Subject: Left hand for our humanoid arms

Hello,

We supply arms to builders of humanoid robots, who fit them into their own machines. Their customers now want to handle tools, bottles and small parts made for people. We need a five-finger robot hand, left version, with 20 joints and 10 drives. We expect to take 400 a year.

The closed hand must hold 5 kg. Any single fingertip, the thumb's included, must lift 1.2 kg whichever way the hand is turned. The four fingers should close from straight within 1.5 s when empty, and a fingertip should return to the same spot within 0.3 mm. Each fingertip must feel contact up to 15 N. If power fails, the hand must keep its grip, and it must know its position when power returns.

From wrist to longest fingertip it may measure 260 mm, and the palm may be 100 mm wide. Everything must sit above the wrist, because our forearm is full. With a stand for benches and trade shows, it should weigh no more than 920 g. It works indoors, in dry rooms.

Our adapter is round, 64 mm outside, with a raised rim of 60 mm bore, 10 mm deep. It has four M3 screws at 44 mm across the palm by 28 mm front to back, and a 3 mm dowel 22 mm from the axis on the palm side. For the cable it has a slot 20 mm wide, open to the back, which starts 17 mm behind the axis and is centred 13 mm toward the thumb. The arm gives 24 V at 3 A at most, and CAN, through one XT30 2+2 plug.

This is a premium product, but the price still has to be defended. You are a precision machining shop: 400 a year won't pay for casting dies or injection tools, though simple pressing moulds are fine. I also know that your smallest gear hob is 30 mm across.

Regards,
Head of arm products

---

**What the hand has to carry**

A 1.2 kg load is 12 N at a fingertip, and it can come from the front or, with the hand on edge, from the side. The 5 kg grasp is 49 N, shared by the digits. Grip must survive a power cut, so every drive has to lock.

**1. Spend ten drives where they add most**

Four drives bend the fingers, three spread the index, ring and little fingers, and three move the thumb. The other ten joints follow through rigid rods. A second motor in each finger would take four drives and leave only two for the thumb and all spreading. Tendons lose because their motors want the forearm, which is full.

**2. Lock each strong joint with a worm**

A 12 mm gearmotor (160:1) stands in the palm under each knuckle and turns a single-start worm on a 23-tooth wheel.

- Need: with the finger straight, the fingertip moves 72 + 1.02 × 41 + 0.25 × 16.5 = 118 mm per radian of knuckle. It moves most, 131 mm, when bent about 15°, so 12 N ask 1.57 N m.
- Available: 0.23 N m from the gearhead × 23 × 0.31 = 1.64 N m.

A 3:1 bevel pair at 90% would give 0.62 N m and still need a brake. The worm's efficiency is below one half, so the load can't drive it back.

**3. Wrap the wheel's teeth round the worm**

The wheel is only 13.2 mm across. Plain helical teeth would touch the worm at a point, so the wheel is throated and touches along lines. At 1.64 N m the teeth carry 273 N at a 6 mm radius. On about 5 mm of line that is roughly 920 MPa, and 1120 MPa at the thumb's peak of 2.45 N m. Case-hardened 16MnCr5 endures about 1500 MPa; bronze doesn't. The throat must stand centred over the worm, so the knuckle bushes leave the hub only 0.04 mm of side play.

The worm floats on the motor's flats and runs in its own bronze bushes. The gearhead's shaft therefore gives torque and takes no thrust; the thrust of a grip goes through the lower bush into the motor's threaded nose.

**4. Let two crossed linkages curl the finger**

One rod joins the knuckle housing to the middle segment, and another joins the first segment to the tip. At 12 N the first rod carries about 120 N. It is 2 mm thick and bows round the block in front of the wheel. There it is 2.6 mm wide and its middle lies 2.5 mm off the line of force, so it sees 133 MPa of bending and 23 MPa of direct stress, which 42CrMo4 carries well, as it yields above 650 MPa when tempered. Fingers stand at 19 mm pitch; the 17.4 mm knuckle collars leave 1.6 mm between them when parallel.

**5. Spread the whole knuckle**

If only the finger spread, its wheel would tilt out of the worm. Housing, motor and finger therefore pivot together, 15.5 mm below the knuckle. An 8 mm gearmotor turns an M3 lead screw, whose nut pushes an ear 6.2 mm from the pivot.

- Need: 12 N × 87.5 mm = 1.05 N m, or 170 N on the screw.
- Available: 0.49 N m rated and 1.12 N m for a second.

The screw locks, so a side load is held without power but moved only at the peak. A larger motor would add mass that the hand can't spare. The same motor needs a slower gearhead: 256:1 instead of 84:1 gives 0.49 × 256 / 84 = 1.49 N m rated at 13°/s, or 1.29 N m after about 10% for the extra stage's friction and 4% for the shorter lever at full spread. Its current limit must fall to spare the screw, and the extra stage's length must still be fitted above the lead slots in the board.

**6. Put the thumb's swing inside a dome**

The thumb rotates about the palm's normal, swings about a leaning axis that crosses it, and bends.

| Thumb drive | Needed for 12 N | Rated | Peak |
|---|---|---|---|
| Rotation | 12 N × 111 mm = 1.33 N m | 2.11 | 2.63 |
| Swing | 12 N × 126 mm = 1.51 N m | 1.94 | 2.42 |
| Bend | 12 N × 154 mm of tip travel per radian = 1.85 N m | 1.99 | 2.45 |

The thumb's own 100 g or so add about 0.06 N m to the swing. A 200:1 gearhead would give it 1.55 N m, with nothing to spare, so it has 250:1 and turns at 47°/s.

The swing motor starts inside the 37 mm dome and runs back through the hollow rotation hub. The bend motor fills the thumb's first segment; it turns the middle joint, and rods make the base and end joints follow.

**7. Carry loads in a frame, not the skin**

A 10 mm thick 6061 palm frame holds the fingers and spread drives. It is doweled and screwed to the wrist flange, as is the thumb's rotation housing. The shells carry only what presses on them: walls are 1.5 mm at the back, 1 mm over the thumb's rotation drive and 2.1 mm at the palm, with 1.2 mm left under its pad. The flange has a 60 mm pilot for the adapter, and a 68 mm cuff with a 64.8 mm bore slips over its ring.

**8. Keep leads near the pivots**

Touch leads run inside the segments and down grooves in the knuckle cheeks. Thumb leads pass through the dome and the 18 mm hub bore. The board lies behind the frame with its sockets facing the back shell. A capacitor keeps the controller alive while it stores the motor counts.

**Making**

- Frame, shells, housings and segments: milled 6061, with 7075 where joints load them hardest. Inside corners keep cutter radii.
- Cuff, flange, bushes, shafts, worms and lead screws: turned; worms are hardened and ground.
- Worm wheels: turned, the six small ones broached, with teeth milled on five axes because the smallest hob is far too large for the throat; then hardened, with the hubs ground.
- Rods: cut flat by laser, with reamed eyes.
- Pads: pressed NBR. Stand: printed PLA, since it carries little; its cells are open below and at most 13.3 mm wide, so that the printer can bridge them.
- Bought: gearmotors with encoders, touch arrays, ball bearings, pins, screws and connectors.

**Assembly and service**

1. Press in the bushes. Fit worm, foot bush and motor, then bring in the wheel from the front, as its throat can't slide in sideways.
2. Thread the touch leads through the open segments, pin the finger together and join it to its knuckle.
3. Fit the spread drives and hang the fingers on the frame.
4. Build dome, yoke and rotation drive; screw them and the frame to the flange.
5. Fit the board, palm shells and thumb, then the back shell, palm pad and cuff.
6. Screw the hand to its stand, screw or clamp the stand down by its solid corners, and zero each axis on its stop.

To reach the board, undo the cuff and slide it down, then take out the five side screws of the back shell. The palm pad peels off to reach the palm screws.

**Check against the brief**

| Target | Verdict |
|---|---|
| 20 joints, 10 drives | Met: 12 + 3 + 5 joints in fingers, spreads and thumb, on 4 + 3 + 3 drives |
| 5 kg closed grasp | To be tested; an even share is 12.3 N a finger, and contact won't be even, so the most loaded finger must be worked out first |
| 1.2 kg at a fingertip, any attitude | To be tested in bending: a finger's rated torque covers it by 4% and the thumb's by 8%, before rod friction and the digits' own weight. These must be worked out before release; if they take more, the gearheads must be slower, for which the closing time leaves some room. Missed sideways at rated torque: spreads hold it but move it only at their peak, with little to spare at the little finger's full spread. The thumb's swing covers it by 28%, before the thumb's own weight |
| Close in 1.5 s | Met on paper: 80° at 65°/s idle is 1.23 s; starting time to be tested |
| Return within 0.3 mm | To be tested from one side; missed under reversing load, with about 1 mm of play estimated. A light spring must pull each finger closed, which takes up the play against the finger's own weight and costs no lift; its room beside the rods is still to be checked. The thumb needs springs too, as 0.04 mm of play at the swing's worm is 0.9 mm at its tip; the spreads' play is still to be worked out. Must 0.3 mm hold under stronger reversing loads too? |
| Touch to 15 N | Met; the arrays read to 20 N |
| Grip kept without power | Met for a still load, as worms at 31% and screws at 22% efficiency lock; vibration to be tested |
| Position known afterwards | To be tested |
| 260 mm long, 100 mm wide | Met: 235 mm and 86 mm |
| 920 g with stand | Missed: about 974 g estimated, 917 g of pieces, 7 g of leads and 50 g of stand. A solid stand of 93 cm³ would weigh 115 g, so it is a ribbed shell of 40 cm³ × 1.24 g/cm³, screwed to the bench or clamped to a show table. The last 54 g, and what springs and slower spread gearheads add, must come out of the palm frame (94 g), back shell (79 g) and wrist flange (59 g), whose strength must then be checked |
| 24 V, 3 A | To be tested: motors are capped at 5 A on 12 V, or 2.5 A at 24 V, and converter losses and electronics must fit in the other 0.5 A |
| Wrist adapter and plug | Met: 60 mm pilot, M3 holes at 44 × 28 mm, dowel hole 22 mm out, and a 15.4 mm wide plug for the 20 mm slot |
| All above the wrist | Met but for the cuff, which reaches 11 mm below the flange's face. Is the arm no wider than 64 mm there? If it is wider, the cuff must be shorter |
| Price | Not costed; wheel teeth are slow to mill, and a hob of the worm's size is the first tool to buy |

Other trade-offs remain. Worm wear needs a life test. Ring and little fingers must make way for each other to use their full spread. The joints are unsealed, which suits dry rooms only.

The model below still has the spreads' 84:1 gearheads, the unlightened frame, back shell and flange, and no finger or thumb springs. The gearheads hold up its release, as the 1.2 kg lift is a must; mass and springs do so too, unless the buyer accepts those two misses.

design.py (build123d, millimetres) builds the pieces and their assembly, and ends with product, the parts list, where each made piece names the folder of its shop programs. Its other words: bodies: what moves as one, the first standing still; joins: how the copies of a body hold; joints: a tree, each at 0 in the pose drawn; stops: copies that meet at the end of a range; loops: pins that close a linkage; couples: gears, screws, belts and cables; order: each copy with the way it comes from, and how far; show: about six seconds of the product at work; yearly: how many are made in a year; spec: the ratings, loads, sizes and flows of such a product; drives: what moves each axis; tools: tool points with their payload; harnesses: wires and cables with their ends, holds and runs, cut to length. Part 1 of 3:

FILE: design.py
"""Five-finger robot hand, left: 20 joints, 10 drives, on its display stand."""
import math
from functools import cache
from typing import NamedTuple

from build123d import *


class Bore(NamedTuple):
    """A hole from `at` along `way`. kind: drill, flat (flat bottom), ream, tap or chamfer. sink: countersink diameter."""
    at: tuple
    way: tuple
    d: float
    depth: float
    kind: str = "drill"
    sink: float = 0
    through: bool = True


EAST, WEST, BACK, FRONT, UP, DOWN = (1, 0, 0), (-1, 0, 0), (0, 1, 0), (0, -1, 0), (0, 0, 1), (0, 0, -1)
SIDES = (1, -1)
THREAD_PITCH = {1.6: 0.35, 2: 0.4, 3: 0.5, 5: 0.5, 8: 0.5}  # M5 and M8 are the fine threads of the motor noses
SINK = {2: 4.5, 3: 6.7}  # countersinks for ISO 10642
PIN, PIN_FAST, PIN_SLIP, PIN_RUN = 2, 1.99, 2.01, 2.03  # m6 pin (ISO 8734, ISO 2338): its N7 hole, its hole in a piece that lifts off, and its running hole
PIVOT_PIN, PIVOT_FAST, PIVOT_RUN = 3, 2.98, 3.03  # h6 pin, for wrapped bushes (ISO 3547) in H7 seats
PIVOT_BUSH_D, PIVOT_BUSH_L, PIN_BUSH_D, DOWEL_L, SHIM_T, LEAD_IN = 4.5, 3, 3, 6, 0.3, 0.3
PRESS, SLIP, RUN = 0.02, 0.02, 0.03  # interference of a bush, play of a seat with retaining compound, play of a journal
OVERRUN = 0.5  # degrees from the end of a range to its stop
RIB_PITCH, RIB_GAP, RIB_DEPTH = 1.4, 0.5, 0.35

# ---- Wrist and stand. Heights count from 2 above the cuff's lower rim; the palm faces -y.
CUFF_D, CUFF_BORE, CUFF_LOW, CUFF_TOP, CUFF_SCREW_Z = 68, 64.8, -2, 34, 27.5
CUFF_SCREW_ANGLES = range(30, 360, 60)
FLANGE_D, FLANGE_BORE, FLANGE_BOTTOM, FLANGE_FLOOR, FLANGE_TOP = 64.7, 56, 9, 14, 31
PILOT_D, PILOT_TOP, ARM_DOWEL = 60, 22, (0, -22)  # an arm's adapter centres on 60 h7 and is clocked by a 3 H7 hole
POSTS = [(22 * sx, 14 * sy) for sx in SIDES for sy in SIDES]  # the wrist's four M3 holes
POST_D, POST_TIP_D, PLINTH_TOP = 8, 6, -17
PLATE_HALF, PLATE_FRONT, PLATE_BACK, PLATE_TOP, FLOOR = 55, -62, 64, -31, -37
STAND_CELLS = [  # open below, alike on both sides: x from and to, top, y from and to of each
    (0.7, 14, -32.2, [(-60, -21), (-19.5, 19.5), (21, 62)]), (15.5, 26.5, -32.2, [(-60, -21), (21, 62)]), (17, 25, -18.5, [(-9, 9)]),
    (28, 39.5, -32.2, [(-60, -21), (-19.5, 19.5), (21, 62)]), (41, 53, -32.2, [(-47, -21), (-19.5, 19.5), (21, 49)])]
STAND_SCREW_Z = -21.6  # the screws' tips stay inside the flange

# ---- Palm skin. Rows: z, radial side, ulnar side, front, widest line of each side, back, front corner, back corner, fullness of each
PALM_FRONT, SEAM = -24.2, -16
PALM = [(31, -30.5, 30.5, -29.5, -5, -5, 21.5, 28, 28, 0.55, 0.70),
        (36, -30.8, 31.2, -28.8, -6, -4, 21.5, 28, 28, 0.55, 0.70),
        (44, -35, 36.5, -26, -10, -2, 22, 24, 30, 0.60, 0.72),
        (54, -40, 41.5, PALM_FRONT, -14, 0, 23.2, 15, 34, 0.60, 0.76),
        (66, -42, 44, PALM_FRONT, SEAM, 1, 24, 13, 37, 0.56, 0.80),
        (84, -41, 45, PALM_FRONT, -8, 2, 24, 13, 37, 0.55, 0.84),
        (100, -39, 44.8, PALM_FRONT, -5, 1, 22, 12.5, 35, 0.55, 0.86),
        (116, -37.3, 43.4, PALM_FRONT, -8, -4, 18, 10, 30, 0.58, 0.86),
        (130, -36.5, 41, PALM_FRONT, -14, -13, 13.5, 7.5, 22, 0.60, 0.86),
        (149, -36.3, 40, PALM_FRONT, SEAM, SEAM, 11, 7, 17, 0.60, 0.86)]
SEAM_LINE = [(31, -5), (36, -6), (44, -10), (54, -14), (66, SEAM), (149, SEAM)]  # z, y
SEAM_NOTCH = (-9.5, -2.5, 20, 37.5)  # at the seam's foot on the little finger's side: y from and to, z from and to
PALM_WALL, BACK_WALL, HOOD_WALL, PALM_SPLIT = 2.1, 1.5, 1, 113
OPENING = [(-37.5, 43.5, 9), (3.5, 43.5, 17), (3.5, 79.5, 13), (-37.5, 79.5, 5)]  # x, z, corner radius
OPENING_SIDE_Y = -19
PALM_PAD = [(-29, 124.5, 8), (-31.5, 86.5, 11), (11.5, 85, 14), (13, 54.5, 10), (35, 54.5, 11.5), (34.8, 124, 11), (-6, 139, 28)]
PAD_SEAT, PAD_FACE = -23.3, -24.9
SCALLOP_R, VALLEY_R, SCALLOP_EDGE = 8, 2.2, 4.5
SIDE_SCREW_Y = -11.5
SIDE_SCREWS = [(-1, 118.5), (-1, 85.5), (1, 119), (1, 106.5), (1, 72)]  # side, z
LOWER_SCREWS = [(-9, 95), (14.7, 100), (25, 61)]  # x, z, under the pad
UPPER_SCREWS = [(-10, 122), (14.7, 120)]  # under the pad
HOOD_R, HOOD_BACK = 17.3, 28.5  # boss on the back, over the thumb's rotation drive
FRAME_FRONT, FRAME_BACK = -15.5, -5.5
FOOT_BACK, FRAME_FEET, FRAME_DOWELS = 2, [(x, y) for y in (-11.5, -2) for x in (8.25, 17.25)], [(12.75, y) for y in (-13.5, 0)]
FRAME_WINDOWS = [(8, 17.5, 27, 45), (8, 21, 53, 63), (-12, -3, 99, 117)]  # x from and to, z from and to
BOARD_Y, BOARD_T = -2, 1.6
BOARD_SCREWS = [(-30, 96), (32.8, 91), (14.7, 49)]
BOARD_EDGE = [(5, 35, 2), (27, 35, 3), (37.5, 55, 3), (38.5, 96, 2), (17, 96, 1), (14, 104, 1), (-33.5, 104, 2), (-35.5, 80.5, 2), (5, 80.5, 2)]
BOARD_SOCKETS = dict(enumerate([  # x, z and turn of J1 to J16: seven worm motors, three spread motors, five touch arrays, supply and bus.
    (-22, 94.5, 0), (-7.5, 99.5, 0), (8.5, 94.5, 0), (24.75, 89, 0), (8.75, 60.5, 90), (-10.25, 84.25, 0), (8.75, 42, 90), (-29.75, 86.75, 90), (14.75, 82, 90), (33.75, 82.75, 90),
    (-12.5, 91.5, 0), (-1, 91.5, 0), (16.75, 90.75, 90), (24.5, 74.25, 0), (8.75, 71.5, 90), (24.5, 49.25, 0)], 1))
SOCKET_X, SOCKET_Z, SOCKET_W, SOCKET_T, SOCKET_H = -13, 39.5, 15.4, 5.4, 9  # XT30 2+2; its plug is gripped above the cuff
CRADLE_HALF = 9.2

# ---- Worm drive, seven alike: the wheel turns about x, the worm stands along z behind it.
MODULE, TEETH, ROLL_TEETH, WORM_D, BACKLASH, PRESSURE_ANGLE = 0.5, 23, 50, 6, 0.02, 20
# The wheels are throated: their case-hardened teeth wrap the worm, touch it along lines across the face, and run in MoS2 grease
SHIFT = 0.5  # of the small wheels
WORM_LEAD = math.pi * MODULE  # a lead angle under 5 degrees: with the friction of its thrust face it locks itself
WORM_Y, ROLL_WORM_Y = (MODULE * (TEETH + 2 * SHIFT) + WORM_D) / 2, (MODULE * ROLL_TEETH + WORM_D) / 2
WHEEL_R, ROLL_WHEEL_R = MODULE * (TEETH / 2 + SHIFT + 1), MODULE * (ROLL_TEETH / 2 + 1)
WHEEL_HALF, WHEEL_HUB_HALF, WHEEL_HUB_D, WHEEL_RECESS_D, WHEEL_WEB = 1.8, 2.3, 8.6, 6.1, 1.7
THROAT_R, RIM_R, RIM_HALF = WORM_D / 2 - MODULE, 6.6, 1.5  # beside its throat a small wheel rises to a rim, bevelled to clear the corners of its slot
CHAMBER_D, CHAMBER_TOP, ROOF, BUSH_D, THRUST_T, FOOT_BUSH_D, FOOT_BUSH_TOP, WORM_BUSH_BORE = 7.3, 5, 7, 5.5, 0.5, 7.5, -4, 4
END_PLAY = 0.02  # of a worm: its foot bush is ground to suit
WORM_LOW, WORM_HIGH, JOURNAL_D, WORM_KEY_TOP = FOOT_BUSH_TOP + END_PLAY / 2, CHAMBER_TOP - THRUST_T - END_PLAY / 2, WORM_BUSH_BORE - RUN, 1
MOTOR_D, MOTOR_FACE, NOSE_D, NOSE_L, MOTOR_SHAFT, MOTOR_FLATS, ENCODER_L = 12, -8.5, 8, 2.5, 2.5, 1.8, 3.5
ROLL_MOTOR_FACE = -10.5  # lower, so that the motor's thread clears the large wheel
KEY_FLOAT = 0.06
WORM_KEY, WORM_RELIEF = (MOTOR_SHAFT + KEY_FLOAT, MOTOR_FLATS + KEY_FLOAT), 2.6
RING_FIT = 0.012  # interference of a thin-section bearing's turning ring; its other ring slides in
SPLINE_MODULE, SPLINE_TEETH, SPLINE_BORE, SHAFT_EDGE = 0.3, 14, 3.9, 0.5  # at their peaks the drives press the flanks to 70 MPa, and twist the core to 300
SHAFT_D = SPLINE_MODULE * (SPLINE_TEETH + 2)
# A knuckle's bushes hold the wheel's throat over the worm, with 0.04 of end play; the hub's faces are ground to suit
BEARING_BORE, BEARING_D, BEARING_W, BEARING_LIP = 6, 7, 3.58, 0.6  # flanged bronze bush: 230 N are 11 MPa
MOTOR_VOLTS, IDLE_AMPS, HEAD_EFFICIENCY = 12, 0.03, 0.75
WORM_EFFICIENCY, SCREW_EFFICIENCY = 0.31, 0.22  # with a friction of 0.08 on flanks, thrust faces and journals


class Gearmotor(NamedTuple):
    """A coreless motor with its planetary head. rpm: idle; amps: rated; limit: where its bridge chops, for the second in which a grip is drawn tight."""
    d: float
    head_length: float
    motor_length: float
    rpm: int
    ratio: int
    amps: float
    limit: float
    grams: float

    @property
    def length(self):
        return self.head_length + self.motor_length + ENCODER_L

    def torque(self, amps):
        return MOTOR_VOLTS / (self.rpm * math.pi / 30) * (amps - IDLE_AMPS) * self.ratio * HEAD_EFFICIENCY

    def sold_as(self):
        return (f"coreless planetary gear motor {self.d} mm with magnetic encoder, {MOTOR_VOLTS} V, {self.ratio}:1, {self.rpm / self.ratio:.0f} rpm idle, "
                f"{self.torque(self.amps):.2f} N m at {self.amps} A")


# The bare motors give 1.9 mN m (12 x 20), 1.45 (12 x 17) and 0.45 (8 x 12). By the worms that is 12 N at the tips, and 15 N at the limits
GEARMOTORS = {"Finger": Gearmotor(MOTOR_D, 11, 20, 40000, 160, 0.7, 0.83, 21), "Thumb": Gearmotor(MOTOR_D, 11, 20, 32000, 200, 0.55, 0.67, 21),
              "Swing": Gearmotor(MOTOR_D, 11, 17, 45000, 250, 0.6, 0.74, 19), "Yoke": Gearmotor(MOTOR_D, 11, 17, 45000, 125, 0.6, 0.74, 19),
              "Spread": Gearmotor(8, 9.5, 12, 43000, 84, 0.2, 0.42, 7)}
WORM_MOTORS = [*(("Finger", k) for k in (1, 2, 3, 4)), ("Thumb", 1), ("Swing", 1), ("Yoke", 1)]

# ---- Finger. Points are (y, z) from the knuckle axis, with the finger straight.
FINGERS = ["index", "middle", "ring", "little"]
KNUCKLES = [(-26.5, -7, 149.5), (-7.5, -5, 154.5), (11.5, -7, 149.5), (30.5, -9, 144.5)]
SPREAD = [12, 0, 4, 13]
SPREAD_RANGE = [12, 0, 12, 20]
OUTWARD = [-1, 0, 1, 1]
SPREADING = [0, 2, 3]
BEND_RANGE = 80
MID_JOINT, END_JOINT = (3.5, 31), (9, 55.5)
ANCHOR, MID_CRANK = (3, 9), (-2, 36)  # ends of the first rod
TIP_ANCHOR, END_CRANK = (4.8, 33.5), (2.6, 58.5)  # ends of the second rod
ROD_T, ROD_SLOT, EYE_R, EAR_R = 2, 1.1, 1.7, 2.5
CHEEK_IN, CHEEK_OUT, CHEEK_RELIEF, SLOT_FLOOR, HOUSING_BACK = 2.4, 5.9, 4.1, -7.2, 14
BLOCK_PIN = (-8, -3.6)
CHANNEL, KNUCKLE_HALF = 6, 8.3
PIVOT_Z, EAR_X, LUG_FRONT, LUG_GAP, LUG_BACK, COLLAR_BOTTOM = -15.5, 6.2, -9.1, (-5.6, 0.6), 2.9, -10
SPREAD_Y, LINK_L, NUT_D, NUT_L, GUIDE_D, GUIDE_TOP = -2.5, 6, 5.44, 7.8, 5.5, -20.5
SPREAD_FACE, SPREAD_NOSE_D, SPREAD_SHAFT, SPREAD_FLATS, LEAD_SCREW = -36.5, 5, 2, 1.5, 3
GUIDE_FLOOR = PIVOT_Z - LINK_L - NUT_L  # the nut stops here when its finger stands straight
# A lead screw's collar runs between a washer and a bush: 12 N across the fingertip are 170 N and 24 MPa on it. Heights count from the motor's face.
SCREW_COLLAR_D, SCREW_BUSH_BORE, SCREW_BUSH_LOW, SCREW_BUSH_TOP, SCREW_KEY_TOP, SCREW_TOP = 4.4, 3.2, 4.25, GUIDE_FLOOR - SPREAD_FACE, 5.3, 12.7
SCREW_BUSH_SLOT, SCREW_BUSH_SLOT_DEEP, GUIDE_BOTTOM = 1, 0.6, GUIDE_FLOOR - 0.1  # the bush is screwed into the motor's thread from above, by a forked driver
# Rows: z, half width, front, widest line, back
FIRST = [(-5, 8.1, -4.3, 4, 12), (36, 8.1, -4.3, 4, 12)]
SECOND = [(28, 8.1, -3.3, 4, 12), (59, 7.8, 0, 7.5, 13.5)]


class Tip(NamedTuple):
    """An end segment: its skin, joint and rod pin, the seat of its pad, how far along this the sensor begins, and the y at which its lead leaves."""
    rows: tuple
    joint: tuple
    crank: tuple
    ear: float
    blade: float
    seat: tuple
    film: float
    lead: float


FINGER_TIP = Tip(((52, 7.8, 0.7, 7, 13.2), (59, 7.9, 0.5, 8, 13.8), (65, 8, 1.4, 9, 14.6), (70.3, 7.5, 4.2, 11, 15.5),
                  (74.5, 6.3, 7.5, 13, 16.1), (77.1, 4.2, 10.8, 14.3, 16.2), (78.2, 1.8, 13, 15, 15.9)),
                 END_JOINT, END_CRANK, EAR_R, 2, ((-1, 60.6), (4.6, 62.5), (14.9, 79.2)), 1.2, 6)

# ---- Thumb. Points are (y, z) from its middle joint: z runs to the tip, the pads face -y.
DOME_AT, DOME_R, DOME_HALF, CAP_FACE, CAP_ARM = (-18, -17, 61.5), 18.5, 12.2, 13, 16.2
CAP_SEAM_R, CAP_SEAM_DEEP, DOME_SCREW = 0.5, 0.15, (-17.6, -2.8)
LEAN, SWING, RISE = -15, 33, 13.3
ROTATION_RANGE, SWING_RANGE, THUMB_RANGE = 43, 95, 38.4
SWING_SKEW = -18  # the swing motor lies askew, through the hollow hub
DOME_CENTRE, THUMB_BASE, DOME_PIN, BASE_CRANK = (-1, -74.5), (10, -53.5), (2.5, -55), (5.4, -1.5)
DOME_WEB, DOME_SHOULDER, SPIGOT_TOP, LUG_HALF = 8.7, -7.5, -7.3, 6.05
DOME_BEARING, HUB_BEARING = (17, 23, 4), (20, 27, 4)  # 6703ZZ and 6704ZZ
HUB_FRONT, HUB_FLANGE, HUB_SHOULDER, HUB_BORE, HUB_FLANGE_D, ROLL_HUB_HALF = 15.4, 19.8, 20.3, 18, 32, 3.1
ROLL_WHEEL_Y = HUB_SHOULDER + HUB_BEARING[2] + ROLL_HUB_HALF
ROLL_HALF, ROLL_RIM = ROLL_HUB_HALF + HUB_BEARING[2], 0.8
ROLL_FEET, ROLL_DOWELS = [(3.9, 3.5), (-3.3, 3.5)], [(0.3, -0.2), (0.3, 7.2)]
CAP_SCREWS, CAP_DOWELS = ([(x * s, 17.5) for s in SIDES] for x in (3.3, 7))
STOP_LUG_R, STOP_LUG_HALF, STOP_PIN_R, STOP_PIN_ANGLE = 14, 2, 8.5, 10  # the stops of rotation and swing
SPINE_HALF, STRAP_BACK, ROOT_TOP, FORK_FLOOR = 2.6, 16.4, -38, -45
SWING_SCREWS, SWING_DOWELS = ([(y, 5.4 * s) for s in SIDES] for y in (-2.5, 2.5))  # the dowels take the worm's reaction into the lower cap
ROOT_HALF, BASE_ROD_X, BASE_ROD_T, THUMB_EAR_IN, THUMB_HALF, DISC_R, DISC_OUT = 8, 6.05, 1.5, 7.7, 10, 7.2, 11
COVER_SCREWS, COVER_SCREW_X, COVER_WALL = [(4.8, -43.5), (14, -42.5)], 9.2, 1.8
COVER = [(-52, 9.6, 5, 10, 15.5), (-48, 10.6, -0.5, 8.5, 17.8), (-42, 11.4, -6.5, 7, 19.2), (-32, 11.8, -8.6, 6, 19.8),
         (-16, 11.8, -10.2, 5.5, 19), (-6, 11.4, -11, 5, 17.8), (2, 10.6, -10, 5, 16.8), (7, 9.6, -8, 5, 15.8), (10, 8.2, -5, 5, 14)]
COVER_PAD = [(-14, -40, 0), (3.6, -40, 6), (3, -10, 11), (-14, -9, 0)]
THUMB_SECOND = [(-3, THUMB_HALF, -9.8, 0, 8), (41, 8.5, -10.2, 0, 5.8)]
THUMB_TIP = Tip(((34, 8.7, -10.1, 0, 6.1), (42, 8.8, -10.6, -0.5, 5.4), (49, 9, -9.2, 0.3, 5.8), (56, 8.5, -5.5, 3.4, 7.4),
                 (62, 6.8, -0.4, 6.5, 9.3), (65.2, 4.4, 3.9, 8.5, 10.3), (66.5, 1.8, 7.1, 9.4, 10.4)),
                (0.5, 37.5), (-8, 38), 3, 2.5, ((-12, 41.3), (-4.4, 45), (9, 67.5)), 9.2, -4.8)

# ---- Frames
HAND = Pos(0, 0, -FLOOR)
FINGER_AT = [HAND * Pos(x, y, z + PIVOT_Z) * Rot(0, way * angle, 0) * Pos(0, 0, -PIVOT_Z) for (x, y, z), way, angle in zip(KNUCKLES, OUTWARD, SPREAD)]
YOKE_AT = HAND * Pos(DOME_AT) * Rot(0, LEAN, 0)
SWUNG_AT = YOKE_AT * Rot(0, 0, SWING)
THUMB_IN_DOME = Rot(0, RISE, 0) * Location(Plane((0, 0, 0), x_dir=BACK, z_dir=WEST)) * Pos(0, -DOME_CENTRE[0], -DOME_CENTRE[1])
THUMB_AT = SWUNG_AT * THUMB_IN_DOME
SWING_IN_YOKE = Rot(0, 0, SWING_SKEW) * Location(Plane((0, 0, 0), x_dir=UP, z_dir=FRONT))
SWING_DRIVE_AT = YOKE_AT * SWING_IN_YOKE
ROLL_IN_HAND = Pos(DOME_AT) * Location(Plane((0, ROLL_WHEEL_Y, 0), x_dir=FRONT, z_dir=UP))
ROLL_DRIVE_AT = HAND * ROLL_IN_HAND
KNUCKLE_AT = [*FINGER_AT, THUMB_AT]
WORM_AT = [f * Pos(0, WORM_Y, 0) for f in (*KNUCKLE_AT, SWING_DRIVE_AT)] + [ROLL_DRIVE_AT * Pos(0, ROLL_WORM_Y, 0)]
MOTOR_AT = [f * Pos(0, 0, z) * Rot(0, 0, -90) for f, z in zip(WORM_AT, [MOTOR_FACE] * 6 + [ROLL_MOTOR_FACE])]
SCREW_LINES = [(KNUCKLES[i][0] - OUTWARD[i] * EAR_X, KNUCKLES[i][1] + SPREAD_Y, KNUCKLES[i][2]) for i in SPREADING]
SPREAD_MOTOR_AT = [HAND * Pos(x, y, z + SPREAD_FACE) for x, y, z in SCREW_LINES]
LEAD_SLOTS = [(x, z + SPREAD_FACE - GEARMOTORS["Spread"].length - 3.5) for x, _, z in SCREW_LINES]
SOCKET_Y = DOME_AT[1] + ROLL_WHEEL_Y + ROLL_HALF + ROLL_RIM
SOCKET_AT = HAND * Pos(SOCKET_X, SOCKET_Y + SOCKET_T / 2, SOCKET_Z)
BOARD_AT = HAND * Pos(0, BOARD_Y + BOARD_T, 0) * Rot(90, 0, 0)  # chips toward the frame, sockets toward the back shell
CROSS = Location(Plane.YZ)  # lays a piece's z along a joint axis


def spot(frame, x, y, z):
    return tuple((frame * Pos(x, y, z)).position)


def heading(frame, way):
    return tuple(Vector(spot(frame, *way)) - frame.position)


def facing(at, way):
    return Location(Plane(at, z_dir=way))


# ================================================================ sketches and features
CUT, KEEP = Mode.SUBTRACT, Mode.INTERSECT


def closed(arcs):
    """A face from (start, middle, end) arcs joined by straights; a sharp corner has all three alike."""
    edges = []
    for (a, m, b), (following, _, _) in zip(arcs, arcs[1:] + arcs[:1]):
        if (b - a).length > 1e-4:
            edges.append(Edge.make_three_point_arc(a, m, b))
        if (following - b).length > 1e-4:
            edges.append(Edge.make_line(b, following))
    face = Face(Wire(edges))
    return face if face.normal_at().Z > 0 else -face


def outline(*corners):
    """A polygon of (u, v) or (u, v, corner radius)."""
    points, arcs = [Vector(*c[:2]) for c in corners], []
    for k, (p, c) in enumerate(zip(points, corners)):
        r = c[2] if len(c) > 2 else 0
        a, b = (points[k - 1] - p).normalized(), (points[(k + 1) % len(points)] - p).normalized()
        half = math.radians(a.get_angle(b)) / 2
        arcs.append((p + a * (r / math.tan(half)), p + (a + b).normalized() * (r / math.sin(half) - r), p + b * (r / math.tan(half))) if r else (p, p, p))
    return closed(arcs)


def belt(*circles):
    """What a belt encloses that runs anticlockwise round (u, v, radius); a negative radius is a hollow, none a corner."""
    circles = [(Vector(*c[:2]), c[2] if len(c) > 2 else 0) for c in circles]
    leave = [math.atan2((q - p).Y, (q - p).X) - math.acos((r - s) / (q - p).length) for (p, r), (q, s) in zip(circles, circles[1:] + circles[:1])]
    arcs = []
    for k, (p, r) in enumerate(circles):
        turn = (leave[k] - leave[k - 1]) % math.copysign(2 * math.pi, r)
        arcs.append(tuple(p + Vector(math.cos(a), math.sin(a)) * r for a in (leave[k - 1], leave[k - 1] + turn / 2, leave[k])))
    return closed(arcs)


def oblong(u0, u1, v0, v1, r=0):
    return outline((u0, v0, r), (u1, v0, r), (u1, v1, r), (u0, v1, r))


def trough(half, front, back, front_r, back_r):
    return outline((-half, front, front_r), (half, front, front_r), (half, back, back_r), (-half, back, back_r))


def disc(u, v, r):
    return Face(Wire.make_circle(r, Plane((u, v, 0))))


def two_flats(d, flats):
    """A round of diameter d with two flats across u."""
    u, v = flats / 2, math.sqrt(d * d - flats * flats) / 2
    return closed([(Vector(s * u, s * v), Vector(0, s * d / 2), Vector(-s * u, s * v)) for s in SIDES])


def along(axis, sketch, a, b, mode=Mode.ADD):
    """Extrudes from a to b. The sketch lies in (y, z) for X, (x, z) for Y and (x, y) for Z."""
    plane, way = {"X": (Plane.YZ, EAST), "Y": (Plane.XZ, BACK), "Z": (Plane.XY, UP)}[axis]
    faces = [Pos(Vector(way) * a) * Location(plane) * f for s in (sketch if isinstance(sketch, list) else [sketch]) for f in s.faces()]
    return extrude(faces, amount=b - a, dir=way, mode=mode)


def each_side(sketch, a, b, mode=Mode.ADD):
    along("X", sketch, a, b, mode)
    along("X", sketch, -b, -a, mode)


def turned(profile, at=Location(), mode=Mode.ADD):
    """Revolves (radius, z) corners about the z of `at`."""
    return revolve(at * Location(Plane.XZ) * outline(*profile), Axis.Z.located(at), mode=mode)


def sleeve(bore, d, z0, z1, edge=0.0):
    """The profile of a plain sleeve with chamfered outer edges."""
    rim = [(d / 2 - edge, z0), (d / 2, z0 + edge), (d / 2, z1 - edge), (d / 2 - edge, z1)] if edge else [(d / 2, z0), (d / 2, z1)]
    return [(bore / 2, z0), *rim, (bore / 2, z1)]


def lead_in(at, way, d):
    """The chamfer at the mouth of a seat or thread."""
    return Bore(at, way, d - 1, 1, "chamfer", d + 2 * LEAD_IN)


def dowel_hole(at, way):
    """The blind hole that holds half of a dowel fast."""
    return Bore(at, way, PIN_FAST, DOWEL_L / 2 + 1, "ream", through=False)


def drill_out(bores):
    for b in bores:
        r, end = b.d / 2, b.depth
        mouth = [(0, -0.7), (b.sink / 2 + 0.7, -0.7), (r, b.sink / 2 - r)] if b.sink else [(0, 0), (r, 0)]
        foot = [(r, end)]
        if b.kind == "tap" and not b.through:
            r, end = r - THREAD_PITCH[b.d] / 2, end + 2 * THREAD_PITCH[b.d]
            foot += [(r, b.depth), (r, end)]
        turned([*mouth, *foot, (0, end + (0 if b.through or b.kind == "flat" else 0.36 * r))], facing(b.at, b.way), CUT)


def row_at(rows, z):
    """The row at height z, on curves through the given rows that never overshoot them."""
    rates = [[(v - u) / (b[0] - a[0]) for u, v in zip(a, b)] for a, b in zip(rows, rows[1:])]
    slopes = [rates[0], *([2 * p * q / (p + q) if p * q > 0 else 0 for p, q in zip(a, b)] for a, b in zip(rates, rates[1:])), rates[-1]]
    k = max(i for i in range(len(rows) - 1) if i == 0 or rows[i][0] <= z)
    h = rows[k + 1][0] - rows[k][0]
    t = (z - rows[k][0]) / h
    return tuple((1 + 2 * t) * (1 - t) ** 2 * a + t * (1 - t) ** 2 * h * p + t * t * (3 - 2 * t) * b + t * t * (t - 1) * h * q
                 for a, b, p, q in zip(rows[k], rows[k + 1], slopes[k], slopes[k + 1]))


def section(z, x0, x1, front, mid0, mid1, back, front_corner, back_corner, front_full, back_full):
    """A rounded section, widest at y = mid0 and mid1. A corner's fullness of 0.55 is an ellipse, 1 nearly square."""
    edges = []
    for y, c, k in ((front, front_corner, front_full), (back, back_corner, back_full)):
        for x, mid, s in ((x0, mid0, 1), (x1, mid1, -1)):
            edges.append(Edge.make_bezier((x, mid, z), (x, mid + k * (y - mid), z), (x + s * (1 - k) * c, y, z), (x + s * c, y, z)))
        if x1 - x0 - 2 * c > 1e-4:
            edges.append(Edge.make_line((x0 + c, y, z), (x1 - c, y, z)))
    return Wire(edges)


def limb(rows, fullness, side=0.0, front=0.0, back=0.0):
    """The skin of a finger or thumb segment, grown by side, front and back."""
    return Solid.make_loft([section(z, -w - side, w + side, f - front, m, m, b + back, w + side, w + side, *fullness) for z, w, f, m, b in rows])


def side_x(side, z, y):
    """Where the palm's skin lies on that side."""
    return side * max(side * v.X for v in section(*row_at(PALM, z)).intersect(Plane.XZ.offset(-y)))


def at_seam(z):
    """A row of the palm, drawn in to its width at the seam, so that a cutter reaches all of the back shell's inside."""
    _, x0, x1, front, mid0, mid1, back, _, corner, _, fullness = row_at(PALM, z)
    seam = row_at(SEAM_LINE, z)[1]
    return z, side_x(-1, z, seam), side_x(1, z, seam), 2 * front, 1.4 * mid0 - 0.4 * seam, 1.4 * mid1 - 0.4 * seam, back, BACK_WALL + 0.5, corner, 0.9, fullness


@cache
def palm_skin(wall=0.0, rows=lambda z: row_at(PALM, z)):
    """The palm's outside, or with a wall the room inside it."""
    low, high, count, wires = PALM[0][0], PALM[-1][0], 24, []
    for k in range(count + 1):
        z = low + (high - low) * k / count
        row, above = list(rows(z)), rows(z + 0.1)
        for i, inward in ((1, 1), (2, -1), (3, 1), (6, -1)):
            row[i] += inward * wall * math.hypot(1, (above[i] - row[i]) / 0.1)
        row[7], row[8] = row[7] - wall, row[8] - wall
        row[0] -= wall / 4 * (k == 0)
        wires.append(section(*row))
    return Solid.make_loft(wires)


def ribs(rows, fullness, side, front, z0, z1):
    """Cuts the grooves between the ribs of a pad, whose skin is limb(rows, fullness, side, front)."""
    grooves = []
    for k in range(int((z1 - z0) / RIB_PITCH) + 1):
        z = z0 + k * RIB_PITCH
        _, w, f, m, b = row_at(rows, z + RIB_GAP)
        w += side - RIB_DEPTH
        root = Face(section(z, -w, w, f - front + RIB_DEPTH, m, m, b, w, w, *fullness))
        grooves += (Pos(0, 0, z) * oblong(-12, 12, -14, m + 0.3) - root).faces()
    extrude(grooves, amount=RIB_GAP, dir=UP, mode=CUT)


def outside(body, sketch):
    """What lies outside a body within a side view: it cuts a pad's recess."""
    with BuildPart() as layer:
        along("X", sketch, -20, 20)
        add(body, mode=CUT)
    return layer.part


# ================================================================ wrist and stand
def radial(angle, r, z):
    c, s = math.cos(math.radians(angle)), math.sin(math.radians(angle))
    return (r * c, r * s, z), (-c, -s, 0)


CUFF_PROFILE = sleeve(CUFF_BORE, CUFF_D, CUFF_LOW, CUFF_TOP, 0.6)
CUFF_HOLES = [Bore(*radial(a, CUFF_D / 2, CUFF_SCREW_Z), 2.2, 2, sink=SINK[2]) for a in CUFF_SCREW_ANGLES]


def make_cuff():
    with BuildPart() as cuff:
        turned(CUFF_PROFILE)
        drill_out(CUFF_HOLES)
    return cuff.part


FLANGE_PROFILE = [*sleeve(0, PILOT_D, FLANGE_BOTTOM, PILOT_TOP, 0.5)[:3], (PILOT_D / 2, PILOT_TOP), *sleeve(0, FLANGE_D, PILOT_TOP, FLANGE_TOP, 0.5)[1:-1],
                  (FLANGE_BORE / 2, FLANGE_TOP), (FLANGE_BORE / 2, FLANGE_FLOOR), (0, FLANGE_FLOOR)]
FOOT_SCREWS = FRAME_FEET + [spot(ROLL_IN_HAND, x, y, 0)[:2] for x, y in ROLL_FEET]
FOOT_DOWELS = FRAME_DOWELS + [spot(ROLL_IN_HAND, x, y, 0)[:2] for x, y in ROLL_DOWELS]
FLANGE_HOLES = ([Bore(*radial(a, FLANGE_D / 2, CUFF_SCREW_Z), 2, 4.6, "tap") for a in CUFF_SCREW_ANGLES]
                + [Bore((x, y, FLANGE_BOTTOM), UP, 3, 5, "tap") for x, y in POSTS]
                + [Bore((x, y, FLANGE_BOTTOM), UP, 3.2, 5, sink=SINK[3]) for x, y in FOOT_SCREWS]
                + [Bore((x, y, FLANGE_BOTTOM), UP, PIN_SLIP, 5, "ream") for x, y in FOOT_DOWELS]
                + [Bore((*ARM_DOWEL, FLANGE_BOTTOM), UP, 3, 5, "ream")])


def make_wrist_flange():
    with BuildPart() as flange:
        turned(FLANGE_PROFILE)
        along("Z", oblong(SOCKET_X - 9, SOCKET_X + 9, 14, 40), FLANGE_FLOOR, FLANGE_TOP, CUT)  # room for the plug
        along("Z", oblong(SOCKET_X - 9, SOCKET_X + 9, SOCKET_Y - 0.7, 40, 3.1), FLANGE_BOTTOM, FLANGE_FLOOR, CUT)  # it passes here with the cuff on
        drill_out(FLANGE_HOLES)
    return flange.part


POST_PROFILE = [(1.7, PLINTH_TOP), (POST_TIP_D / 2, PLINTH_TOP), (POST_D / 2, -1), (POST_D / 2, FLANGE_BOTTOM - 0.5), (POST_D / 2 - 0.5, FLANGE_BOTTOM), (1.7, FLANGE_BOTTOM)]


def make_wrist_post():
    with BuildPart() as post:
        turned(POST_PROFILE)
    return post.part


def make_stand():
    with BuildPart() as stand:
        along("Z", oblong(-PLATE_HALF, PLATE_HALF, PLATE_FRONT, PLATE_BACK, 4), FLOOR, PLATE_TOP)
        chamfer(stand.edges().filter_by(Plane.XY), 0.5)
        each_side(oblong(-19.5, 19.5, PLATE_TOP, PLINTH_TOP), 15, 27)
        with Locations([(s * (PLATE_HALF - 9), y, PLATE_TOP) for s in SIDES for y in (PLATE_FRONT + 9, PLATE_BACK - 9)]):
            CounterBoreHole(2.25, 4, 2.5)
        drill_out([Bore((x, y, FLOOR), UP, d, z - FLOOR, "flat") for x, y in POSTS for d, z in ((3.4, PLINTH_TOP), (6.4, STAND_SCREW_Z))])
        for x0, x1, top, rows in STAND_CELLS:
            each_side([oblong(y0, y1, FLOOR - 1, top) for y0, y1 in rows], x0, x1, CUT)
    return stand.part


# ================================================================ palm
PIVOTS = [(x, z + PIVOT_Z) for x, _, z in KNUCKLES]
RIMS = [136.3, 143.5, 136.5, 131]  # the back shell's edge under each collar


def behind_seam():
    """Side view of all that lies behind the seam between the shells."""
    heights = [PALM[0][0] + 3.5 * k for k in range(11)]
    points = [row_at(SEAM_LINE, z)[::-1] for z in heights]
    rest = [points[-1], (SEAM, 160), (40, 160), (40, 20), (points[0][0], 20), points[0]]
    curve = Edge.make_spline([Vector(*p) for p in points], [Vector(0, 1), Vector(0, 1)])
    return Face(Wire([curve, *(Edge.make_line(a, b) for a, b in zip(rest, rest[1:]))]))


def side_hole(side, z):
    """A countersunk hole square to the skin."""
    x = side_x(side, z, SIDE_SCREW_Y)
    way = -side * Vector(1, x - side_x(side, z, SIDE_SCREW_Y + 1), x - side_x(side, z + 1, SIDE_SCREW_Y)).normalized()
    return Bore(tuple(Vector(x, SIDE_SCREW_Y, z) + way * 0.15), tuple(way), 2.2, 4.5, sink=SINK[2])


BACK_SHELL_HOLES = [side_hole(*screw) for screw in SIDE_SCREWS]


def make_back_shell():
    hood = facing((DOME_AT[0], 0, DOME_AT[2]), BACK)
    steps, window = [x + 9.5 for x, _ in PIVOTS], CRADLE_HALF + 0.4
    with BuildPart() as shell:
        add(palm_skin())
        turned([(0, 2), (HOOD_R + 2.4, 2), (HOOD_R + 2.4, 15, 6), (HOOD_R - 1, HOOD_BACK, 5.7), (0, HOOD_BACK)], hood)
        add(palm_skin(BACK_WALL, at_seam), mode=CUT)
        turned([(0, 0), (HOOD_R - BACK_WALL, 0), (HOOD_R - BACK_WALL, HOOD_BACK - HOOD_WALL, 4.2), (0, HOOD_BACK - HOOD_WALL)], hood, CUT)
        along("X", Pos(0.1, 0) * behind_seam(), -60, 60, KEEP)
        along("Y", outline((-50, RIMS[0]), (steps[0] + 1, RIMS[0], 3.1), (steps[0] + 3, RIMS[1], 2), (steps[1] - 3, RIMS[1], 2), (steps[1] - 1, RIMS[2], 3.1),
                           (steps[2] - 2, RIMS[2], 2), (steps[2] + 1, RIMS[3], 3.1), (50, RIMS[3]), (50, 160), (-50, 160)), -30, 30, CUT)
        along("Y", oblong(SOCKET_X - window, SOCKET_X + window, 20, SOCKET_Z + SOCKET_H + 3, 5.1), 10, SOCKET_Y + SOCKET_T + 0.4, CUT)  # window for the socket
        along("Y", oblong(PIVOTS[0][0] - 8.6, -20, 124, 150, 5.1), SEAM, KNUCKLES[0][1] + LUG_BACK + 0.5, CUT)  # room for the index knuckle's outer ear
        for motor in MOTOR_AT[:2]:  # and for two motors at the rim
            turned(sleeve(0, MOTOR_D + 1, -14, 0), HAND.inverse() * motor, CUT)
        along("X", oblong(*SEAM_NOTCH), 20, 40, CUT)
        drill_out(BACK_SHELL_HOLES)
    return shell.part


def shell_holes(places):
    return [Bore((x, PAD_SEAT, z), BACK, 2.2, FRAME_FRONT - PAD_SEAT, sink=SINK[2]) for x, z in places]


def palm_shell_features(places, taper=0.0):
    """Screw bosses and the pad's recess."""
    for x, z in places:
        turned([(0, PAD_SEAT), (3 + taper, PAD_SEAT), (3 - taper / 4, FRAME_FRONT), (0, FRAME_FRONT)], facing((x, 0, z), BACK))
    along("Y", outline(*PALM_PAD), -30, PAD_SEAT, CUT)
    drill_out(shell_holes(places))


def make_lower_palm_shell():
    def mouth(y, grow):
        corners = [(x + math.copysign(grow, x - DOME_AT[0]), z + math.copysign(grow, z - DOME_AT[2]), r + grow) for x, z, r in OPENING]
        return Pos(0, y, 0) * Location(Plane.XZ) * outline(*corners)
    with BuildPart() as shell:
        add(palm_skin())
        add(palm_skin(PALM_WALL), mode=CUT)
        along("X", behind_seam(), -60, 60, CUT)
        along("X", oblong(-40, 40, PALM_SPLIT - 0.1, 160), -60, 60, CUT)
        loft([mouth(-17, 0), mouth(-22.8, 0), mouth(-28, 3.5)], ruled=True, mode=CUT)  # the thumb's opening, with a bevelled lip
        along("X", oblong(-35, OPENING_SIDE_Y, 47, 79, 3.1), -50, -30, CUT)
        along("X", oblong(*SEAM_NOTCH), 20, 40, CUT)
        palm_shell_features(LOWER_SCREWS, 2.4)
    return shell.part


def make_upper_palm_shell():
    crest = []
    for (x0, z0), (x1, z1) in zip(PIVOTS, PIVOTS[1:]):
        crest += [(x0, z0, SCALLOP_R), ((x0 + x1) / 2 - (z1 - z0) / 6, (z0 + z1) / 2 + (x1 - x0) / 6, -VALLEY_R)]
    crest.append((*PIVOTS[-1], SCALLOP_R))
    with BuildPart() as room:
        add(palm_skin(PALM_WALL))
        along("Y", outline((-50, 100), (50, 100), (50, 121), (25, 127, 8), (-7, 135, 8), (-50, 123)), -30, 0, KEEP)
    with BuildPart() as shell:
        along("Y", belt((-52, PALM_SPLIT + 0.1), (53, PALM_SPLIT + 0.1), *crest[::-1]), PALM_FRONT - 0.3, SEAM)
        fillet([e for e in shell.faces().sort_by(Axis.Y)[0].edges() if e.center().Z > PALM_SPLIT + 1], SCALLOP_EDGE)
        add(palm_skin(), mode=KEEP)
        add(room.part, mode=CUT)
        for i in SPREADING:  # room for the knuckles to rock
            (x, z), y = PIVOTS[i], KNUCKLES[i][1]
            along("Y", outline((x - 8.6, z - 9, 2.1), (x + 8.6, z - 9, 2.1), (x + 8.6, z + 1), (x + 11, z + 2), (x + 11, z + 15), (x - 11, z + 15), (x - 11, z + 2), (x - 8.6, z + 1)), y - 10.3, 0, CUT)
        palm_shell_features(UPPER_SCREWS)
    return shell.part


def make_palm_pad():
    def groove(z):
        r = 12 + max(z - 90, 0) / 3
        return outline((-40, z - 18), (-5, z, r), (42, z - 18), (42, z - 17.4), (-5, z + 0.6, r), (-40, z - 17.4))
    with BuildPart() as pad:
        along("Y", Face(outline(*PALM_PAD).outer_wire().offset_2d(-0.1)), PAD_FACE, PAD_SEAT)
        chamfer(pad.faces().sort_by(Axis.Y)[0].edges(), 0.6)
        along("Y", [groove(68 + 1.5 * k) for k in range(47)], PAD_FACE, PAD_FACE + 0.4, CUT)
    return pad.part


FRAME_HOLES = (
    [Bore((PIVOTS[i][0], FRAME_FRONT, PIVOTS[i][1]), BACK, PIVOT_BUSH_D, 10, "ream") for i in SPREADING]
    + [Bore((PIVOTS[1][0] + dx, FRAME_FRONT + 4, PIVOTS[1][1]), BACK, d, 8, "ream") for dx, d in ((0, PIVOT_FAST), (EAR_X, PIN_FAST))]
    + [Bore((x, y, z + GUIDE_TOP + 2), DOWN, GUIDE_D, GUIDE_TOP + 2 - GUIDE_BOTTOM, "ream", through=False) for x, y, z in SCREW_LINES]
    + [Bore((x, y, z + GUIDE_BOTTOM), DOWN, SPREAD_NOSE_D, GUIDE_BOTTOM - SPREAD_FACE, "tap") for x, y, z in SCREW_LINES]
    + [Bore(tuple(Vector(b.at) + Vector(b.way)), b.way, 2, 6, "tap", through=False) for b in BACK_SHELL_HOLES]
    + [Bore((x, FRAME_FRONT, z), BACK, 2, 5.2, "tap", through=False) for x, z in LOWER_SCREWS + UPPER_SCREWS]
    + [Bore((x, BOARD_Y, z), FRONT, 2, 5.2, "tap", through=False) for x, z in BOARD_SCREWS]
    + [Bore((x, y, FLANGE_FLOOR), UP, 3, 8, "tap", through=False) for x, y in FRAME_FEET]
    + [dowel_hole((x, y, FLANGE_FLOOR), UP) for x, y in FRAME_DOWELS])


def make_palm_frame():
    (xi, _, zi), (xr, _, _), (xl, _, zl) = SCREW_LINES
    seat, top, low_top = zi + SPREAD_FACE, zi + GUIDE_TOP, zl + GUIDE_TOP
    with BuildPart() as frame:
        along("Y", outline((4.5, FLANGE_FLOOR), (21, FLANGE_FLOOR), (21, 37, 4), (36.5, 59, 4), (36.5, 68, 2.1), (48, 68), (48, 76), (36.5, 76, 2.1),
                           (36.5, 103, 2.1), (48, 103), (48, low_top), (19.5, low_top, 1.6), (19.5, top), (-33, top), (-33, 122.5, 1.6), (-48, 122.5), (-48, 114.5),
                           (-33, 114.5, 1.6), (-33, 90, 2.1), (-48, 90), (-48, 82), (xi - 5, 82, 3), (xi - 5, seat), (xi + 5.8, seat), (xi + 5.8, 87, 3),
                           (xr - 5.8, 87, 3), (xr - 5.8, seat), (xr + 5, seat), (xr + 5, 72, 4), (4.5, 64, 4)), FRAME_FRONT, FRAME_BACK)
        along("Y", oblong(xl - 5, xl + 5, 68, zl + SPREAD_FACE), FRAME_FRONT, FRAME_BACK, CUT)
        along("Y", [disc(x + s * 4.3, z + SPREAD_FACE - 1.1, 1.6) for x, _, z in SCREW_LINES for s in SIDES], FRAME_FRONT, FRAME_BACK, CUT)  # corner reliefs at the motor seats
        along("X", outline((FRAME_BACK, FLANGE_FLOOR), (FOOT_BACK, FLANGE_FLOOR), (FOOT_BACK, 25), (FRAME_BACK, 32.5)), 4.5, 21)  # the foot's heel
        along("Y", [oblong(*window, 3.1) for window in FRAME_WINDOWS], FRAME_FRONT, FOOT_BACK, CUT)
        along("Y", outline((15.5, 100, 3.1), (36, 100, 3.1), (36, 130), (23, 130)), KNUCKLES[3][1] + WORM_Y - MOTOR_D / 2 - 1.3, FRAME_BACK, CUT)  # the little finger's motor swings here
        with BuildPart(mode=Mode.PRIVATE) as beyond:  # the ears end on the back shell's inside
            along("Y", oblong(-55, 55, 64, 126), FRAME_FRONT, FRAME_BACK)
            add(palm_skin(BACK_WALL + 0.06, at_seam), mode=CUT)
        add(beyond.part, mode=CUT)
        for i, ((x, z), (_, y, _)) in enumerate(zip(PIVOTS, KNUCKLES)):
            half = 3.4 if i in SPREADING else 8.2
            along("Y", outline((x - half, z - 12), (x + half, z - 12), (x + half, z + 3.5, 3.3), (x - half, z + 3.5, 3.3)), y + LUG_GAP[0] + 0.05, y + LUG_GAP[1] - 0.05)
        along("Y", [disc(x, z, 2.3) for x, z in BOARD_SCREWS], FRAME_BACK, BOARD_Y)
        drill_out(FRAME_HOLES)
    return frame.part


def make_main_board():
    with BuildPart() as board:
        along("Z", outline(*BOARD_EDGE), 0, BOARD_T)
        along("Z", [disc(x, z, 1.1) for x, z in BOARD_SCREWS], 0, BOARD_T, CUT)
        along("Z", [oblong(x - 3.9, x + 3.9, z - 1.7, z + 1.7, 1) for x, z in LEAD_SLOTS], 0, BOARD_T, CUT)  # the spread motors' plugs pass here
    return board.part


# ================================================================ worm drive
def worm_holes(y, seat=MOTOR_FACE, top=ROOF):
    return [Bore((0, y, seat), UP, CHAMBER_D, CHAMBER_TOP - seat, "flat"),
            Bore((0, y, seat), UP, FOOT_BUSH_D, NOSE_L + 2.5, "ream", through=False),
            Bore((0, y, CHAMBER_TOP), UP, BUSH_D, top - CHAMBER_TOP, "ream"),
            Bore((0, y, seat), UP, NOSE_D, NOSE_L + 0.8, "tap"), lead_in((0, y, seat), UP, NOSE_D)]


def cross_hole(at, d, half):
    return Bore((half, *at), WEST, d, 2 * half, "ream")


WORM_FOOT, WORM_TOP = MOTOR_FACE + NOSE_L + 0.1, ROOF - 0.1
WORM_PROFILE = [*sleeve(0, JOURNAL_D, WORM_FOOT, WORM_TOP, 0.2)[:3], (JOURNAL_D / 2, WORM_LOW), (WORM_D / 2 - 0.3, WORM_LOW), (WORM_D / 2 + MODULE, WORM_LOW + 0.6),
                (WORM_D / 2 + MODULE, WORM_HIGH - 0.6), (WORM_D / 2 - 0.3, WORM_HIGH), (JOURNAL_D / 2, WORM_HIGH), *sleeve(0, JOURNAL_D, WORM_FOOT, WORM_TOP, 0.2)[3:]]
WORM_ROOT = WORM_D / 2 - 1.25 * MODULE
WORM_ROOT_WIDTH = WORM_LEAD / 2 - 2.5 * MODULE * math.tan(math.radians(PRESSURE_ANGLE))

def make_worm():
    flare = 1.5 * math.tan(math.radians(PRESSURE_ANGLE)) + WORM_ROOT_WIDTH / 2
    gap = Location(Plane.XZ) * outline((WORM_ROOT, -WORM_ROOT_WIDTH / 2), (WORM_ROOT + 1.5, -flare), (WORM_ROOT + 1.5, flare), (WORM_ROOT, WORM_ROOT_WIDTH / 2))
    groove = Solid.sweep(gap, Wire([Edge.make_helix(WORM_LEAD, WORM_LEAD, WORM_D / 2)]), is_frenet=True)
    with BuildPart() as worm:
        turned(WORM_PROFILE, Rot(0, 0, 45))
        for turn in range(-4, 4):
            add(Pos(0, 0, turn * WORM_LEAD) * groove, mode=CUT)
        along("Z", two_flats(*WORM_KEY), WORM_FOOT, WORM_KEY_TOP, CUT)  # seat of the motor's shaft
        along("Z", disc(0, 0, WORM_RELIEF / 2), WORM_KEY_TOP, ROOF, CUT)
    return worm.part


def involutes(module, teeth, root, tip, thick):
    """Teeth between two radii, `thick` on the pitch circle, with one on +x."""
    r, angle = module * teeth / 2, math.radians(PRESSURE_ANGLE)
    base = r * math.cos(angle)
    radii = max(base, root), (max(base, root) + tip) / 2, tip

    def flank(radius, k, side):
        a = math.acos(min(base / radius, 1))
        turn = 2 * math.pi * k / teeth + side * (thick / (2 * r) + math.tan(angle) - angle - math.tan(a) + a)
        return Vector(radius * math.cos(turn), radius * math.sin(turn))
    arcs = []
    for k in range(teeth):
        arcs += [(flank(root, k, -1),) * 3, tuple(flank(q, k, -1) for q in radii), tuple(flank(q, k, 1) for q in radii[::-1]), (flank(root, k, 1),) * 3]
    return closed(arcs)


def tooth_gaps(teeth, centres):
    """Cuts a wheel about z, with a tooth on +x. Each gap is what the right-handed worm's thread sweeps as the two turn together, with backlash and a full round root."""
    r, rise, angle = MODULE * teeth / 2, MODULE / 2, math.radians(PRESSURE_ANGLE)
    crest, crest_half = WORM_D / 2 + MODULE, WORM_LEAD / 4 + BACKLASH / 2 - MODULE * math.tan(angle)
    root_r = crest_half / math.cos(angle)
    root = [(crest + root_r * (math.sin(a) - math.sin(angle)), root_r * math.cos(a), a) for a in (angle, angle / 2 + math.pi / 4, math.pi / 2)]

    def touch(z, side, radius, half, slope):
        """Where the wheel is met, at height z, by the point of the thread that has this radius, half width and slope."""
        wrap = math.asin(z / radius)
        x = centres - radius * math.cos(wrap)
        y = (r - x) / (side * math.tan(slope) * math.cos(wrap) + rise * z / radius ** 2)
        return Vector(x, y, z).rotate(Axis.Z, math.degrees((side * half + rise * wrap - y) / r))

    def gap_section(z):
        depths = [(crest - math.hypot(THROAT_R, z)) * k / 4 for k in range(4, -1, -1)]
        flank = [(crest - depth, crest_half + depth * math.tan(angle), angle) for depth in depths]
        left, right, floor = ([touch(z, side, *p) for p in points] for side, points in ((1, flank), (-1, flank[::-1]), (1, root[:-1])))
        floor += [touch(z, -1, *p) for p in root[::-1]]
        return Face(Wire([*(Edge.make_spline(points, parameters=range(len(points))) for points in (left, floor, right)), Edge.make_line(right[-1], left[0])]))
    gap = loft([gap_section((WHEEL_HALF + 0.1) * k / 3) for k in range(-3, 4)], mode=Mode.PRIVATE)
    with PolarLocations(0, teeth, 180 / teeth):
        add(gap, mode=CUT)


def spline_hole():
    return involutes(SPLINE_MODULE, SPLINE_TEETH, SPLINE_BORE / 2, SHAFT_D / 2 + SLIP, math.pi * SPLINE_MODULE / 2 + SLIP)


WHEEL_RIM = [(WHEEL_R, WHEEL_HALF), (RIM_R, RIM_HALF)]


def make_worm_wheel():
    with BuildPart() as wheel:
        turned([(0, -WHEEL_HALF), *((r, -z) for r, z in WHEEL_RIM), *WHEEL_RIM[::-1], (0, WHEEL_HALF)])
        Torus(WORM_Y, THROAT_R, mode=CUT)
        tooth_gaps(TEETH, WORM_Y)
        along("Z", disc(0, 0, WHEEL_HUB_D / 2), -WHEEL_HUB_HALF, WHEEL_HUB_HALF)
        for s in SIDES:  # the journal sleeves centre it in these until the shaft is in
            along("Z", disc(0, 0, WHEEL_RECESS_D / 2), *sorted((s * WHEEL_WEB, s * WHEEL_HUB_HALF)), CUT)
        along("Z", spline_hole(), -WHEEL_HUB_HALF, WHEEL_HUB_HALF, CUT)
    return wheel.part


ROLL_WHEEL_BORE, ROLL_WHEEL_HUB_D = HUB_BEARING[0] - 0.05, 22.4  # 0.06 tight on the hub: it holds 10 N m, nearly four times the drive's peak


def make_rotation_wheel():
    with BuildPart() as wheel:
        along("Z", disc(0, 0, ROLL_WHEEL_R), -WHEEL_HALF, WHEEL_HALF)
        tooth_gaps(ROLL_TEETH, ROLL_WORM_Y)
        along("Z", disc(0, 0, ROLL_WHEEL_HUB_D / 2), -ROLL_HUB_HALF, ROLL_HUB_HALF)
        along("Z", disc(0, 0, ROLL_WHEEL_BORE / 2), -ROLL_HUB_HALF, ROLL_HUB_HALF, CUT)
    return wheel.part


def pressed(bore, d, high, low=0.0):
    """The profile of a bush that is pressed, top first, into a seat of diameter d."""
    r = (d + PRESS) / 2
    return [(bore / 2, low), (r, low), (r, high - LEAD_IN), (r - 0.1, high), (bore / 2, high)]


def flanged(bore, flange_d, d, low, shoulder, high):
    return [*sleeve(bore, flange_d, low, shoulder)[:3], *pressed(bore, d, high, shoulder)[1:]]


WORM_BUSH_PROFILE = flanged(WORM_BUSH_BORE, 6.4, BUSH_D, CHAMBER_TOP - THRUST_T, CHAMBER_TOP, ROOF)
FOOT_BUSH_PROFILE = [*sleeve(WORM_BUSH_BORE, FOOT_BUSH_D - SLIP, MOTOR_FACE + NOSE_L, FOOT_BUSH_TOP - LEAD_IN)[:3], (3.4, FOOT_BUSH_TOP), (WORM_BUSH_BORE / 2, FOOT_BUSH_TOP)]
THRUST_SLEEVE_PROFILE = [*sleeve(WORM_BUSH_BORE, FOOT_BUSH_D - SLIP, ROLL_MOTOR_FACE + NOSE_L, FOOT_BUSH_TOP - 2)[:3], (2.9, FOOT_BUSH_TOP), (WORM_BUSH_BORE / 2, FOOT_BUSH_TOP)]
JOINT_BUSH_PROFILE = flanged(BEARING_BORE, BEARING_D + 2 * BEARING_LIP, BEARING_D, 0, BEARING_LIP, BEARING_W)
JOURNAL_SLEEVE_PROFILE = sleeve(SHAFT_D + SLIP, BEARING_BORE - RUN, WHEEL_WEB, CHANNEL - SLIP)
THUMB_SLEEVE_PROFILE = sleeve(SHAFT_D + SLIP, BEARING_BORE - RUN, WHEEL_WEB, THUMB_EAR_IN - SLIP)
SWING_SPACER_PROFILE = sleeve(SHAFT_D + 0.05, 8, WHEEL_HUB_HALF, DOME_WEB - 0.05)


def plain_turned(profile):
    with BuildPart() as piece:
        turned(profile)
    return piece.part


def make_worm_bush():
    return plain_turned(WORM_BUSH_PROFILE)


def make_worm_foot_bush():
    """A worm's lower bearing. It stands on the motor's nose, and takes the thrust of a grip."""
    return plain_turned(FOOT_BUSH_PROFILE)


def make_thrust_sleeve():
    """The foot bush of the rotation's worm, tapered to clear the large wheel."""
    return plain_turned(THRUST_SLEEVE_PROFILE)


def make_joint_bush():
    return plain_turned(JOINT_BUSH_PROFILE)


def make_journal_sleeve():
    return plain_turned(JOURNAL_SLEEVE_PROFILE)


def make_thumb_sleeve():
    return plain_turned(THUMB_SLEEVE_PROFILE)


def make_swing_spacer():
    return plain_turned(SWING_SPACER_PROFILE)


def shaft_holes(half):
    return [Bore((0, 0, s * half), (0, 0, -s), 2, 4.8, "tap", through=False) for s in SIDES]


def splined_shaft(z0, z1, holes=()):
    with BuildPart() as shaft:
        along("Z", involutes(SPLINE_MODULE, SPLINE_TEETH, SPLINE_MODULE * (SPLINE_TEETH / 2 - 1.25), SHAFT_D / 2, math.pi * SPLINE_MODULE / 2), z0, z1)
        turned(sleeve(0, SHAFT_D + 2 * SHAFT_EDGE, z0, z1, 2 * SHAFT_EDGE), mode=KEEP)
        drill_out(holes)
    return shaft.part


SWING_SHAFT_ENDS = (-CHANNEL, DOME_HALF + CHANNEL - WHEEL_WEB)


def make_knuckle_shaft():
    return splined_shaft(-KNUCKLE_HALF, KNUCKLE_HALF, shaft_holes(KNUCKLE_HALF))


def make_thumb_shaft():
    return splined_shaft(-THUMB_HALF, THUMB_HALF, shaft_holes(THUMB_HALF))


def make_swing_shaft():
    return splined_shaft(*SWING_SHAFT_ENDS)


# ================================================================ knuckle
GEARBOX_SIDE = [(HOUSING_BACK, MOTOR_FACE), (HOUSING_BACK, ROOF), (6.2, ROOF + 1.1, -1.1), (*ANCHOR, 2), (-3.4, 5.6, 2), (-9, -0.6, 1)]
GEARBOX_HOLES = [*worm_holes(WORM_Y), cross_hole((0, 0), BEARING_D, CHEEK_OUT), cross_hole(ANCHOR, PIN_FAST, CHEEK_RELIEF), cross_hole(BLOCK_PIN, PIN_FAST, CHEEK_OUT),
                 *(lead_in((s * (CHEEK_OUT - BEARING_LIP), 0, 0), (-s, 0, 0), BEARING_D - LEAD_IN) for s in SIDES)]


def gearbox_features():
    """The wheel's slot, the bearings' spot faces, and on each cheek the way of the touch sensor's lead."""
    # The slot's corners keep the cutter's radius
    along("Z", oblong(-CHEEK_IN, CHEEK_IN, -16, 4.3, 2.1), SLOT_FLOOR, 16, CUT)
    along("Y", oblong(-CHEEK_IN, CHEEK_IN, SLOT_FLOOR, 16, 2.1), -16, 4.3, CUT)
    along("Y", oblong(-CHEEK_IN, CHEEK_IN, -5.6, 5.6, 2.1), 4.3, 6.2, CUT)
    along("Y", oblong(-CHEEK_IN, CHEEK_IN, ROOF, 16), 4.3, 8, CUT)
    each_side(disc(0, 0, 4.6), CHEEK_OUT - BEARING_LIP, 7, CUT)
    each_side(belt((-12, 4.4), (0, 0, -4.4), (LUG_BACK, -10), (6.7, -10), (6.7, 14), (-12, 14)), CHEEK_RELIEF, 7, CUT)


KNUCKLE_HOLES = GEARBOX_HOLES + [Bore((x, LUG_FRONT, PIVOT_Z), BACK, d, LUG_BACK - LUG_FRONT, "ream") for x, d in ((0, PIVOT_FAST), (EAR_X, PIN_FAST), (-EAR_X, PIN_FAST))]
